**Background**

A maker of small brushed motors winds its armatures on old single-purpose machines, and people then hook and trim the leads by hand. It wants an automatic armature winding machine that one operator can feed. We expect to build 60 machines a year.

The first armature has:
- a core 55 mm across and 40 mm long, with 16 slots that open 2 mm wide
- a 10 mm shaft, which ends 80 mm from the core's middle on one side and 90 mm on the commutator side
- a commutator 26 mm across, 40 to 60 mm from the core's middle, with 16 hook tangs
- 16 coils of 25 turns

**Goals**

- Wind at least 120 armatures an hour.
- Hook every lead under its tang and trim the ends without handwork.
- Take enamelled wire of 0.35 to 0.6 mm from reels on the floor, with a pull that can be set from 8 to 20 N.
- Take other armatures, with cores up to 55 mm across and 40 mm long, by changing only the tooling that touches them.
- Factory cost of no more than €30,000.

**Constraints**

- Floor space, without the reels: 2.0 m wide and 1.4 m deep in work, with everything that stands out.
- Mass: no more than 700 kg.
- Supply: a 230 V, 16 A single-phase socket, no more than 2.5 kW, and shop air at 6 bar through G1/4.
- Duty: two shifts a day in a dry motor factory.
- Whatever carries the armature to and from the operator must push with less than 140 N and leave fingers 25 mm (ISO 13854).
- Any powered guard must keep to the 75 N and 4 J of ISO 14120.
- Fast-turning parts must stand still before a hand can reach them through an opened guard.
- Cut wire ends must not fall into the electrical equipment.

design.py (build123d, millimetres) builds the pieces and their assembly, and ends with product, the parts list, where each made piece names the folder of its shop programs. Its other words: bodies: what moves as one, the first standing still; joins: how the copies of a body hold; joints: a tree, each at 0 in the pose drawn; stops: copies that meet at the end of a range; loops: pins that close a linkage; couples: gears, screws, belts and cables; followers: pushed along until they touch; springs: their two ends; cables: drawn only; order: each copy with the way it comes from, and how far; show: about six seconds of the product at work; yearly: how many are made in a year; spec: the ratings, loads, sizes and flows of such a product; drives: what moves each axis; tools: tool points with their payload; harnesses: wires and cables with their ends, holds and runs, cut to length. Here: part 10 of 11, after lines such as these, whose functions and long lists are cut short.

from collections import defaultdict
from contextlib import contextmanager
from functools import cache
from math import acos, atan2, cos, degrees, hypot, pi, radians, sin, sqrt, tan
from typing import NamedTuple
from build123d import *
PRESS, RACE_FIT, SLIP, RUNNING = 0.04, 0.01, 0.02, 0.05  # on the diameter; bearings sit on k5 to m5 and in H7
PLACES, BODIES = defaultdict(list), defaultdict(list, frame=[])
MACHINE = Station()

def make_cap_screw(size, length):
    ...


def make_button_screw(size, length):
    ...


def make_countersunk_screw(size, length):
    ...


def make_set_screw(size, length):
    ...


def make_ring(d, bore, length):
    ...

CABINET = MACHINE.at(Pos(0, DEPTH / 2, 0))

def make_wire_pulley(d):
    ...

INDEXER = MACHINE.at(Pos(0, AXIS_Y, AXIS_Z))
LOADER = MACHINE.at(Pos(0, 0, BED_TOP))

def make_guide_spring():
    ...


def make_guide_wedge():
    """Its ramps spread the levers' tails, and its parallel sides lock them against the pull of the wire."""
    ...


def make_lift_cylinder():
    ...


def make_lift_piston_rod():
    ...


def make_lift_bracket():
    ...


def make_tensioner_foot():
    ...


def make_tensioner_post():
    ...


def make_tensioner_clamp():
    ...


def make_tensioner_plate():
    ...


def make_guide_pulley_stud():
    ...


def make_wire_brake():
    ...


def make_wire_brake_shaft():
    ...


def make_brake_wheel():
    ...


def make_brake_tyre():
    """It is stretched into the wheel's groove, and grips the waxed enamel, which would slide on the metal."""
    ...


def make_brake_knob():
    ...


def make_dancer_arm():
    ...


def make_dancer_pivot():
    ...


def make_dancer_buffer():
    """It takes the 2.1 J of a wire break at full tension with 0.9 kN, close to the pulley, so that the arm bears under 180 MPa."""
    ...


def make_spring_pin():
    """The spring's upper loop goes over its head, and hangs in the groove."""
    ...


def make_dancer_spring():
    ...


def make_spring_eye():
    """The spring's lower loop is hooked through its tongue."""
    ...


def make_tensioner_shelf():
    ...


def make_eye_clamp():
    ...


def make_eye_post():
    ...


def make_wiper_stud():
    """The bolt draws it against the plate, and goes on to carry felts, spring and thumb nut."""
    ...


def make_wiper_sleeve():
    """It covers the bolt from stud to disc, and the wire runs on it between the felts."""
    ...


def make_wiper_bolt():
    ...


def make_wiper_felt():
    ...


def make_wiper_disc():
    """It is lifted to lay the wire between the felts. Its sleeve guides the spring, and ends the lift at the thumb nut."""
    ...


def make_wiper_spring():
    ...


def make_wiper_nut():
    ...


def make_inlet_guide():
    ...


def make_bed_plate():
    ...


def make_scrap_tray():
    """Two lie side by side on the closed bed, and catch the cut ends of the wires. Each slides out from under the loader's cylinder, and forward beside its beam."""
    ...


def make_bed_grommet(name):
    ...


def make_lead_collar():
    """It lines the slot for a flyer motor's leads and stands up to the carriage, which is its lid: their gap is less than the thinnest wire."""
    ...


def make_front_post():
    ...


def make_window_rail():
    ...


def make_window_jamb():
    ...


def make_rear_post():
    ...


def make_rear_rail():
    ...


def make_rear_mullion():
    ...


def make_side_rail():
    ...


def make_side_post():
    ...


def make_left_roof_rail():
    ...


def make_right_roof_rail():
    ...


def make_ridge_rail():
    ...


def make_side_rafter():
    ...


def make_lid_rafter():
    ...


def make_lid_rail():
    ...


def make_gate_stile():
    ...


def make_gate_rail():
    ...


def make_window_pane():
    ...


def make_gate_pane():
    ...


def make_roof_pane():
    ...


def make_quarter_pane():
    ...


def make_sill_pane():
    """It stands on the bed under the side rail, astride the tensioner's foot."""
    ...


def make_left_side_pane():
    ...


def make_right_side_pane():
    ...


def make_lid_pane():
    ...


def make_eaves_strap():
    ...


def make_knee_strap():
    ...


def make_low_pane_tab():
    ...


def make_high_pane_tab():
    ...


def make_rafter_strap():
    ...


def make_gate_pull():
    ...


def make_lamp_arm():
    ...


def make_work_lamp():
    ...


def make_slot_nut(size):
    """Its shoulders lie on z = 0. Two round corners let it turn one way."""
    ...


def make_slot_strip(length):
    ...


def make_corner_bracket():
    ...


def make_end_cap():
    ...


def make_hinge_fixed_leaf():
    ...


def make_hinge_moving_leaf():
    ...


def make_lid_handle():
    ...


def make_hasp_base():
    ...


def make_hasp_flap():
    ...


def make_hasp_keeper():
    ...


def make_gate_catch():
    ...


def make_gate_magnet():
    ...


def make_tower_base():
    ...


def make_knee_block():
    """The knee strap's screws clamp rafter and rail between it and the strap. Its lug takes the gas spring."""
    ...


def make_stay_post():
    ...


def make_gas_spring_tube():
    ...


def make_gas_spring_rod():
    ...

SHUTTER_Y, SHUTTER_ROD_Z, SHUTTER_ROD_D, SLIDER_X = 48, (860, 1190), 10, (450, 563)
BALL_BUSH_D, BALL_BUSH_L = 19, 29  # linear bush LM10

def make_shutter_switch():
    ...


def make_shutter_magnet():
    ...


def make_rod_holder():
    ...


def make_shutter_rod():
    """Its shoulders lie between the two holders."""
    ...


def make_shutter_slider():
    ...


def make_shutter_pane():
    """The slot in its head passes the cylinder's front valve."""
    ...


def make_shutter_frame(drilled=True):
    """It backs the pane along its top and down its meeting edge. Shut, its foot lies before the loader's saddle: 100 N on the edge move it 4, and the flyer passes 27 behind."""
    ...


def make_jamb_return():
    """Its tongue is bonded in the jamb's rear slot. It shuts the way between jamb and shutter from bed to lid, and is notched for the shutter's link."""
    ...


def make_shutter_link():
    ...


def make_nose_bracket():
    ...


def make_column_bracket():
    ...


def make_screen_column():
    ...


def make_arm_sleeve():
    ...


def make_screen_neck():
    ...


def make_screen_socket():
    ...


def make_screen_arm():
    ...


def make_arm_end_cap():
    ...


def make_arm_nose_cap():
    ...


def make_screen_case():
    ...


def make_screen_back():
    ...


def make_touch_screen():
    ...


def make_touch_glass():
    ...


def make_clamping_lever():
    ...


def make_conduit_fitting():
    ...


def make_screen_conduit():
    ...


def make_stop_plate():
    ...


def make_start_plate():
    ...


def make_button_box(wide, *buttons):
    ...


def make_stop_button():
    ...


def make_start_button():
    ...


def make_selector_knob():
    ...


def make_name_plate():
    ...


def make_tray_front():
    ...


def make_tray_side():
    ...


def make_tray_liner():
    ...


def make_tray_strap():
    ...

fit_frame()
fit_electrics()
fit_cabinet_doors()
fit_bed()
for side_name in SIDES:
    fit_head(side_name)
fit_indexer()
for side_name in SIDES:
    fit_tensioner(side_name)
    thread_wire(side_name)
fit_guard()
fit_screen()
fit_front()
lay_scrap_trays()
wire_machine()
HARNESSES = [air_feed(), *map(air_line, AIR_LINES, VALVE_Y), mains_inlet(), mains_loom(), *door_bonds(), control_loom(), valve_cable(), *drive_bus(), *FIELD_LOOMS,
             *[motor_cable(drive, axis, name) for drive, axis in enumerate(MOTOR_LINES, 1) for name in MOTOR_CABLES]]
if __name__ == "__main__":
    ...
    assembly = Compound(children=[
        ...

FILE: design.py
        *[place * make_guide_spring() for place in PLACES["Guide spring"]],  # Guide spring
        *[place * make_guide_wedge() for place in PLACES["Guide wedge"]],  # Guide wedge
        *[place * make_lift_cylinder() for place in PLACES["Lift cylinder"]],  # Lift cylinder
        *[place * make_lift_piston_rod() for place in PLACES["Lift piston rod"]],  # Lift piston rod
        *[place * make_lift_bracket() for place in PLACES["Lift bracket"]],  # Lift bracket
        *[place * make_tensioner_foot() for place in PLACES["Tensioner foot"]],  # Tensioner foot
        *[place * make_tensioner_post() for place in PLACES["Tensioner post"]],  # Tensioner post
        *[place * make_tensioner_clamp() for place in PLACES["Tensioner clamp"]],  # Tensioner clamp
        *[place * make_tensioner_plate() for place in PLACES["Tensioner plate"]],  # Tensioner plate
        *[place * make_wire_pulley(40) for place in PLACES["Guide pulley"]],  # Guide pulley
        *[place * make_guide_pulley_stud() for place in PLACES["Guide pulley stud"]],  # Guide pulley stud
        *[place * make_wire_brake() for place in PLACES["Wire brake"]],  # Wire brake
        *[place * make_wire_brake_shaft() for place in PLACES["Wire brake shaft"]],  # Wire brake shaft
        *[place * make_brake_wheel() for place in PLACES["Brake wheel"]],  # Brake wheel
        *[place * make_brake_tyre() for place in PLACES["Brake tyre"]],  # Brake tyre
        *[place * make_brake_knob() for place in PLACES["Brake knob"]],  # Brake knob
        *[place * make_dancer_arm() for place in PLACES["Dancer arm"]],  # Dancer arm
        *[place * make_ring(14.04, 10.05, 15) for place in PLACES["Dancer bush"]],  # Dancer bush
        *[place * make_dancer_pivot() for place in PLACES["Dancer pivot"]],  # Dancer pivot
        *[place * make_spring_pin() for place in PLACES["Spring pin"]],  # Spring pin
        *[place * make_dancer_spring() for place in PLACES["Dancer spring"]],  # Dancer spring
        *[place * make_spring_eye() for place in PLACES["Spring eye"]],  # Spring eye
        *[place * make_tensioner_shelf() for place in PLACES["Tensioner shelf"]],  # Tensioner shelf
        *[place * make_eye_clamp() for place in PLACES["Eye clamp"]],  # Eye clamp
        *[place * make_eye_post() for place in PLACES["Eye post"]],  # Eye post
        *[place * make_wiper_stud() for place in PLACES["Wiper stud"]],  # Wiper stud
        *[place * make_wiper_bolt() for place in PLACES["Wiper bolt"]],  # Wiper bolt
        *[place * make_dancer_buffer() for place in PLACES["Dancer buffer"]],  # Dancer buffer
        *[place * make_wiper_sleeve() for place in PLACES["Wiper sleeve"]],  # Wiper sleeve
        *[place * make_wiper_felt() for place in PLACES["Wiper felt"]],  # Wiper felt
        *[place * make_wiper_disc() for place in PLACES["Wiper disc"]],  # Wiper disc
        *[place * make_wiper_spring() for place in PLACES["Wiper spring"]],  # Wiper spring
        *[place * make_wiper_nut() for place in PLACES["Wiper nut"]],  # Wiper nut
        *[place * make_inlet_guide() for place in PLACES["Inlet guide"]],  # Inlet guide
        *[place * make_bed_plate() for place in PLACES["Bed plate"]],  # Bed plate
        *[place * make_scrap_tray() for place in PLACES["Scrap tray"]],  # Scrap tray
        *[place * make_bed_grommet("Indexer") for place in PLACES["Indexer grommet"]],  # Indexer grommet
        *[place * make_bed_grommet("Twin") for place in PLACES["Twin grommet"]],  # Twin grommet
        *[place * make_bed_grommet("Fourfold") for place in PLACES["Fourfold grommet"]],  # Fourfold grommet
        *[place * make_bed_grommet("Hose") for place in PLACES["Hose grommet"]],  # Hose grommet
        *[place * make_bed_grommet("Loom") for place in PLACES["Loom grommet"]],  # Loom grommet
        *[place * make_bed_grommet("Lead") for place in PLACES["Lead grommet"]],  # Lead grommet
        *[place * make_bed_grommet("Lift") for place in PLACES["Lift grommet"]],  # Lift grommet
        *[place * make_bed_grommet("Guard") for place in PLACES["Guard grommet"]],  # Guard grommet
        *[place * make_lead_collar() for place in PLACES["Lead collar"]],  # Lead collar
        *[place * make_front_post() for place in PLACES["Front post"]],  # Front post
        *[place * make_window_rail() for place in PLACES["Window rail"]],  # Window rail
        *[place * make_window_jamb() for place in PLACES["Window jamb"]],  # Window jamb
        *[place * make_rear_post() for place in PLACES["Rear post"]],  # Rear post
        *[place * make_rear_rail() for place in PLACES["Rear rail"]],  # Rear rail
        *[place * make_rear_mullion() for place in PLACES["Rear mullion"]],  # Rear mullion
        *[place * make_side_rail() for place in PLACES["Side rail"]],  # Side rail
        *[place * make_side_post() for place in PLACES["Side post"]],  # Side post
        *[place * make_left_roof_rail() for place in PLACES["Left roof rail"]],  # Left roof rail
        *[place * make_right_roof_rail() for place in PLACES["Right roof rail"]],  # Right roof rail
        *[place * make_ridge_rail() for place in PLACES["Ridge rail"]],  # Ridge rail
        *[place * make_side_rafter() for place in PLACES["Side rafter"]],  # Side rafter
        *[place * make_lid_rafter() for place in PLACES["Lid rafter"]],  # Lid rafter
        *[place * make_lid_rail() for place in PLACES["Lid rail"]],  # Lid rail
        *[place * make_gate_stile() for place in PLACES["Gate stile"]],  # Gate stile
        *[place * make_gate_rail() for place in PLACES["Gate rail"]],  # Gate rail
        *[place * make_window_pane() for place in PLACES["Window pane"]],  # Window pane
        *[place * make_gate_pane() for place in PLACES["Gate pane"]],  # Gate pane
        *[place * make_roof_pane() for place in PLACES["Roof pane"]],  # Roof pane
        *[place * make_quarter_pane() for place in PLACES["Quarter pane"]],  # Quarter pane
        *[place * make_sill_pane() for place in PLACES["Sill pane"]],  # Sill pane
        *[place * make_left_side_pane() for place in PLACES["Left side pane"]],  # Left side pane
        *[place * make_right_side_pane() for place in PLACES["Right side pane"]],  # Right side pane
        *[place * make_lid_pane() for place in PLACES["Lid pane"]],  # Lid pane
        *[place * make_eaves_strap() for place in PLACES["Eaves strap"]],  # Eaves strap
        *[place * make_knee_strap() for place in PLACES["Knee strap"]],  # Knee strap
        *[place * make_low_pane_tab() for place in PLACES["Low pane tab"]],  # Low pane tab
        *[place * make_high_pane_tab() for place in PLACES["High pane tab"]],  # High pane tab
        *[place * make_rafter_strap() for place in PLACES["Rafter strap"]],  # Rafter strap
        *[place * make_gate_pull() for place in PLACES["Gate pull"]],  # Gate pull
        *[place * make_lamp_arm() for place in PLACES["Lamp arm"]],  # Lamp arm
        *[place * make_work_lamp() for place in PLACES["Work lamp"]],  # Work lamp
        *[place * make_slot_nut(4) for place in PLACES["Slot nut M4"]],  # Slot nut M4
        *[place * make_slot_nut(5) for place in PLACES["Slot nut M5"]],  # Slot nut M5
        *[place * make_slot_nut(6) for place in PLACES["Slot nut M6"]],  # Slot nut M6
        *[place * make_corner_bracket() for place in PLACES["Corner bracket"]],  # Corner bracket
        *[place * make_end_cap() for place in PLACES["End cap"]],  # End cap
        *[place * make_hinge_fixed_leaf() for place in PLACES["Hinge fixed leaf"]],  # Hinge fixed leaf
        *[place * make_hinge_moving_leaf() for place in PLACES["Hinge moving leaf"]],  # Hinge moving leaf
        *[place * make_hinge_fixed_leaf() for place in PLACES["Safety hinge fixed leaf"]],  # Safety hinge fixed leaf
        *[place * make_hinge_moving_leaf() for place in PLACES["Safety hinge moving leaf"]],  # Safety hinge moving leaf
        *[place * make_lid_handle() for place in PLACES["Lid handle"]],  # Lid handle
        *[place * make_hasp_base() for place in PLACES["Hasp base"]],  # Hasp base
        *[place * make_hasp_flap() for place in PLACES["Hasp flap"]],  # Hasp flap
        *[place * make_hasp_keeper() for place in PLACES["Hasp keeper"]],  # Hasp keeper
        *[place * make_gate_catch() for place in PLACES["Gate catch"]],  # Gate catch
        *[place * make_gate_magnet() for place in PLACES["Gate magnet"]],  # Gate magnet
        *[place * make_tower_base() for place in PLACES["Tower base"]],  # Tower base
        *[place * make_ring(50, 0, 66) for place in PLACES["Tower red tier"]],  # Tower red tier
        *[place * make_ring(50, 0, 3) for place in PLACES["Tower ring"]],  # Tower ring
        *[place * make_ring(50, 0, 63) for place in PLACES["Tower green tier"]],  # Tower green tier
        *[place * make_ring(50, 0, 13) for place in PLACES["Tower cap"]],  # Tower cap
        *[place * make_knee_block() for place in PLACES["Knee block"]],  # Knee block
        *[place * make_stay_post() for place in PLACES["Stay post"]],  # Stay post
        *[place * make_gas_spring_tube() for place in PLACES["Gas spring tube"]],  # Gas spring tube
        *[place * make_gas_spring_rod() for place in PLACES["Gas spring rod"]],  # Gas spring rod
        *[place * make_shutter_switch() for place in PLACES["Shutter switch"]],  # Shutter switch
        *[place * make_shutter_magnet() for place in PLACES["Shutter magnet"]],  # Shutter magnet
        *[place * make_rod_holder() for place in PLACES["Rod holder"]],  # Rod holder
        *[place * make_shutter_rod() for place in PLACES["Shutter rod"]],  # Shutter rod
        *[place * make_shutter_slider() for place in PLACES["Shutter slider"]],  # Shutter slider
        *[place * make_ring(BALL_BUSH_D - SLIP, SHUTTER_ROD_D + RUNNING, BALL_BUSH_L) for place in PLACES["Ball bush"]],  # Ball bush
        *[place * make_shutter_pane() for place in PLACES["Shutter pane"]],  # Shutter pane
        *[place * make_shutter_frame() for place in PLACES["Shutter frame"]],  # Shutter frame
        *[place * make_jamb_return() for place in PLACES["Jamb return"]],  # Jamb return
        *[place * make_shutter_link() for place in PLACES["Shutter link"]],  # Shutter link
        *[place * make_nose_bracket() for place in PLACES["Nose bracket"]],  # Nose bracket
        *[place * make_column_bracket() for place in PLACES["Column bracket"]],  # Column bracket
        *[place * make_screen_column() for place in PLACES["Screen column"]],  # Screen column
        *[place * make_arm_sleeve() for place in PLACES["Arm sleeve"]],  # Arm sleeve
        *[place * make_screen_neck() for place in PLACES["Screen neck"]],  # Screen neck
        *[place * make_screen_socket() for place in PLACES["Screen socket"]],  # Screen socket
        *[place * make_screen_arm() for place in PLACES["Screen arm"]],  # Screen arm
        *[place * make_arm_end_cap() for place in PLACES["Arm end cap"]],  # Arm end cap
        *[place * make_arm_nose_cap() for place in PLACES["Arm nose cap"]],  # Arm nose cap
        *[place * make_screen_case() for place in PLACES["Screen case"]],  # Screen case
        *[place * make_screen_back() for place in PLACES["Screen back"]],  # Screen back
        *[place * make_touch_screen() for place in PLACES["Touch screen"]],  # Touch screen
        *[place * make_touch_glass() for place in PLACES["Touch glass"]],  # Touch glass
        *[place * make_clamping_lever() for place in PLACES["Clamping lever"]],  # Clamping lever
        *[place * make_conduit_fitting() for place in PLACES["Conduit fitting"]],  # Conduit fitting
        *[place * make_screen_conduit() for place in PLACES["Screen conduit"]],  # Screen conduit
        *[place * make_stop_plate() for place in PLACES["Stop plate"]],  # Stop plate
        *[place * make_start_plate() for place in PLACES["Start plate"]],  # Start plate
        *[place * make_button_box(66, 0) for place in PLACES["Stop box"]],  # Stop box
        *[place * make_button_box(132, -30, 30) for place in PLACES["Start box"]],  # Start box
        *[place * make_stop_button() for place in PLACES["Stop button"]],  # Stop button
        *[place * make_start_button() for place in PLACES["Start button"]],  # Start button
        *[place * make_selector_knob() for place in PLACES["Selector knob"]],  # Selector knob
        *[place * make_name_plate() for place in PLACES["Name plate"]],  # Name plate
        *[place * make_tray_front() for place in PLACES["Tray front"]],  # Tray front
        *[place * make_tray_side() for place in PLACES["Tray side"]],  # Tray side
        *[place * make_tray_liner() for place in PLACES["Tray liner"]],  # Tray liner
        *[place * make_tray_strap() for place in PLACES["Tray strap"]],  # Tray strap
        *[place * make_button_screw(4, 6) for place in PLACES["Button screw M4x6"]],  # Button screw M4x6
        *[place * make_cap_screw(4, 10) for place in PLACES["Cap screw M4x10"]],  # Cap screw M4x10
        *[place * make_button_screw(6, 10) for place in PLACES["Button screw M6x10"]],  # Button screw M6x10
        *[place * make_cap_screw(4, 30) for place in PLACES["Cap screw M4x30"]],  # Cap screw M4x30
        *[place * make_button_screw(4, 12) for place in PLACES["Button screw M4x12"]],  # Button screw M4x12
        *[place * make_button_screw(5, 10) for place in PLACES["Button screw M5x10"]],  # Button screw M5x10
        *[place * make_button_screw(4, 5) for place in PLACES["Button screw M4x5"]],  # Button screw M4x5
        *[place * make_cap_screw(10, 20) for place in PLACES["Cap screw M10x20"]],  # Cap screw M10x20
        *[place * make_cap_screw(5, 20) for place in PLACES["Cap screw M5x20"]],  # Cap screw M5x20
        *[place * make_cap_screw(8, 30) for place in PLACES["Cap screw M8x30"]],  # Cap screw M8x30
        *[place * make_cap_screw(6, 30) for place in PLACES["Cap screw M6x30"]],  # Cap screw M6x30
        *[place * make_cap_screw(6, 16) for place in PLACES["Cap screw M6x16"]],  # Cap screw M6x16
        *[place * make_set_screw(5, 8) for place in PLACES["Set screw M5x8"]],  # Set screw M5x8
        *[place * make_cap_screw(5, 16) for place in PLACES["Cap screw M5x16"]],  # Cap screw M5x16
        *[place * make_set_screw(4, 5) for place in PLACES["Set screw M4x5"]],  # Set screw M4x5
        *[place * make_cap_screw(5, 55) for place in PLACES["Cap screw M5x55"]],  # Cap screw M5x55
        *[place * make_set_screw(8, 20) for place in PLACES["Set screw M8x20"]],  # Set screw M8x20
        *[place * make_button_screw(8, 20) for place in PLACES["Button screw M8x20"]],  # Button screw M8x20
        *[place * make_cap_screw(5, 12) for place in PLACES["Cap screw M5x12"]],  # Cap screw M5x12
        *[place * make_button_screw(4, 8) for place in PLACES["Button screw M4x8"]],  # Button screw M4x8
        *[place * make_countersunk_screw(4, 12) for place in PLACES["Countersunk screw M4x12"]],  # Countersunk screw M4x12
        *[place * make_button_screw(3, 10) for place in PLACES["Button screw M3x10"]],  # Button screw M3x10
        *[place * make_button_screw(6, 16) for place in PLACES["Button screw M6x16"]],  # Button screw M6x16
        *[place * make_cap_screw(6, 40) for place in PLACES["Cap screw M6x40"]],  # Cap screw M6x40
        *[place * make_set_screw(8, 40) for place in PLACES["Set screw M8x40"]],  # Set screw M8x40
        *[place * make_cap_screw(8, 25) for place in PLACES["Cap screw M8x25"]],  # Cap screw M8x25
        *[place * make_button_screw(4, 10) for place in PLACES["Button screw M4x10"]],  # Button screw M4x10
        *[place * make_cap_screw(6, 65) for place in PLACES["Cap screw M6x65"]],  # Cap screw M6x65
        *[place * make_cap_screw(6, 25) for place in PLACES["Cap screw M6x25"]],  # Cap screw M6x25
        *[place * make_cap_screw(3, 12) for place in PLACES["Cap screw M3x12"]],  # Cap screw M3x12
        *[place * make_cap_screw(5, 35) for place in PLACES["Cap screw M5x35"]],  # Cap screw M5x35
        *[place * make_cap_screw(10, 35) for place in PLACES["Cap screw M10x35"]],  # Cap screw M10x35
        *[place * make_cap_screw(5, 25) for place in PLACES["Cap screw M5x25"]],  # Cap screw M5x25
        *[place * make_cap_screw(8, 110) for place in PLACES["Cap screw M8x110"]],  # Cap screw M8x110
        *[place * make_cap_screw(4, 20) for place in PLACES["Cap screw M4x20"]],  # Cap screw M4x20
        *[place * make_cap_screw(8, 40) for place in PLACES["Cap screw M8x40"]],  # Cap screw M8x40
        *[place * make_set_screw(6, 10) for place in PLACES["Set screw M6x10"]],  # Set screw M6x10
        *[place * make_button_screw(6, 12) for place in PLACES["Button screw M6x12"]],  # Button screw M6x12
        *[place * make_slot_strip(340) for place in PLACES["Black slot strip 340"]],  # Black slot strip 340
        *[place * make_slot_strip(365) for place in PLACES["Black slot strip 365"]],  # Black slot strip 365
        *[place * make_slot_strip(475) for place in PLACES["Black slot strip 475"]],  # Black slot strip 475
        *[place * make_slot_strip(470) for place in PLACES["Blue slot strip 470"]],  # Blue slot strip 470
        *[place * make_button_screw(5, 8) for place in PLACES["Button screw M5x8"]],  # Button screw M5x8
        *[place * make_button_screw(5, 40) for place in PLACES["Button screw M5x40"]],  # Button screw M5x40
        *[place * make_slot_strip(400) for place in PLACES["Blue slot strip 400"]],  # Blue slot strip 400
        *[place * make_slot_strip(96) for place in PLACES["Black slot strip 96"]],  # Black slot strip 96
        *[place * make_slot_strip(400) for place in PLACES["Black slot strip 400"]],  # Black slot strip 400
        *[place * make_set_screw(8, 12) for place in PLACES["Set screw M8x12"]],  # Set screw M8x12
        *[place * make_cap_screw(6, 12) for place in PLACES["Cap screw M6x12"]],  # Cap screw M6x12
        *[place * make_countersunk_screw(4, 8) for place in PLACES["Countersunk screw M4x8"]],  # Countersunk screw M4x8
    ])

product = {
    "name": "Double-flyer armature winder",
    "yearly": 60,
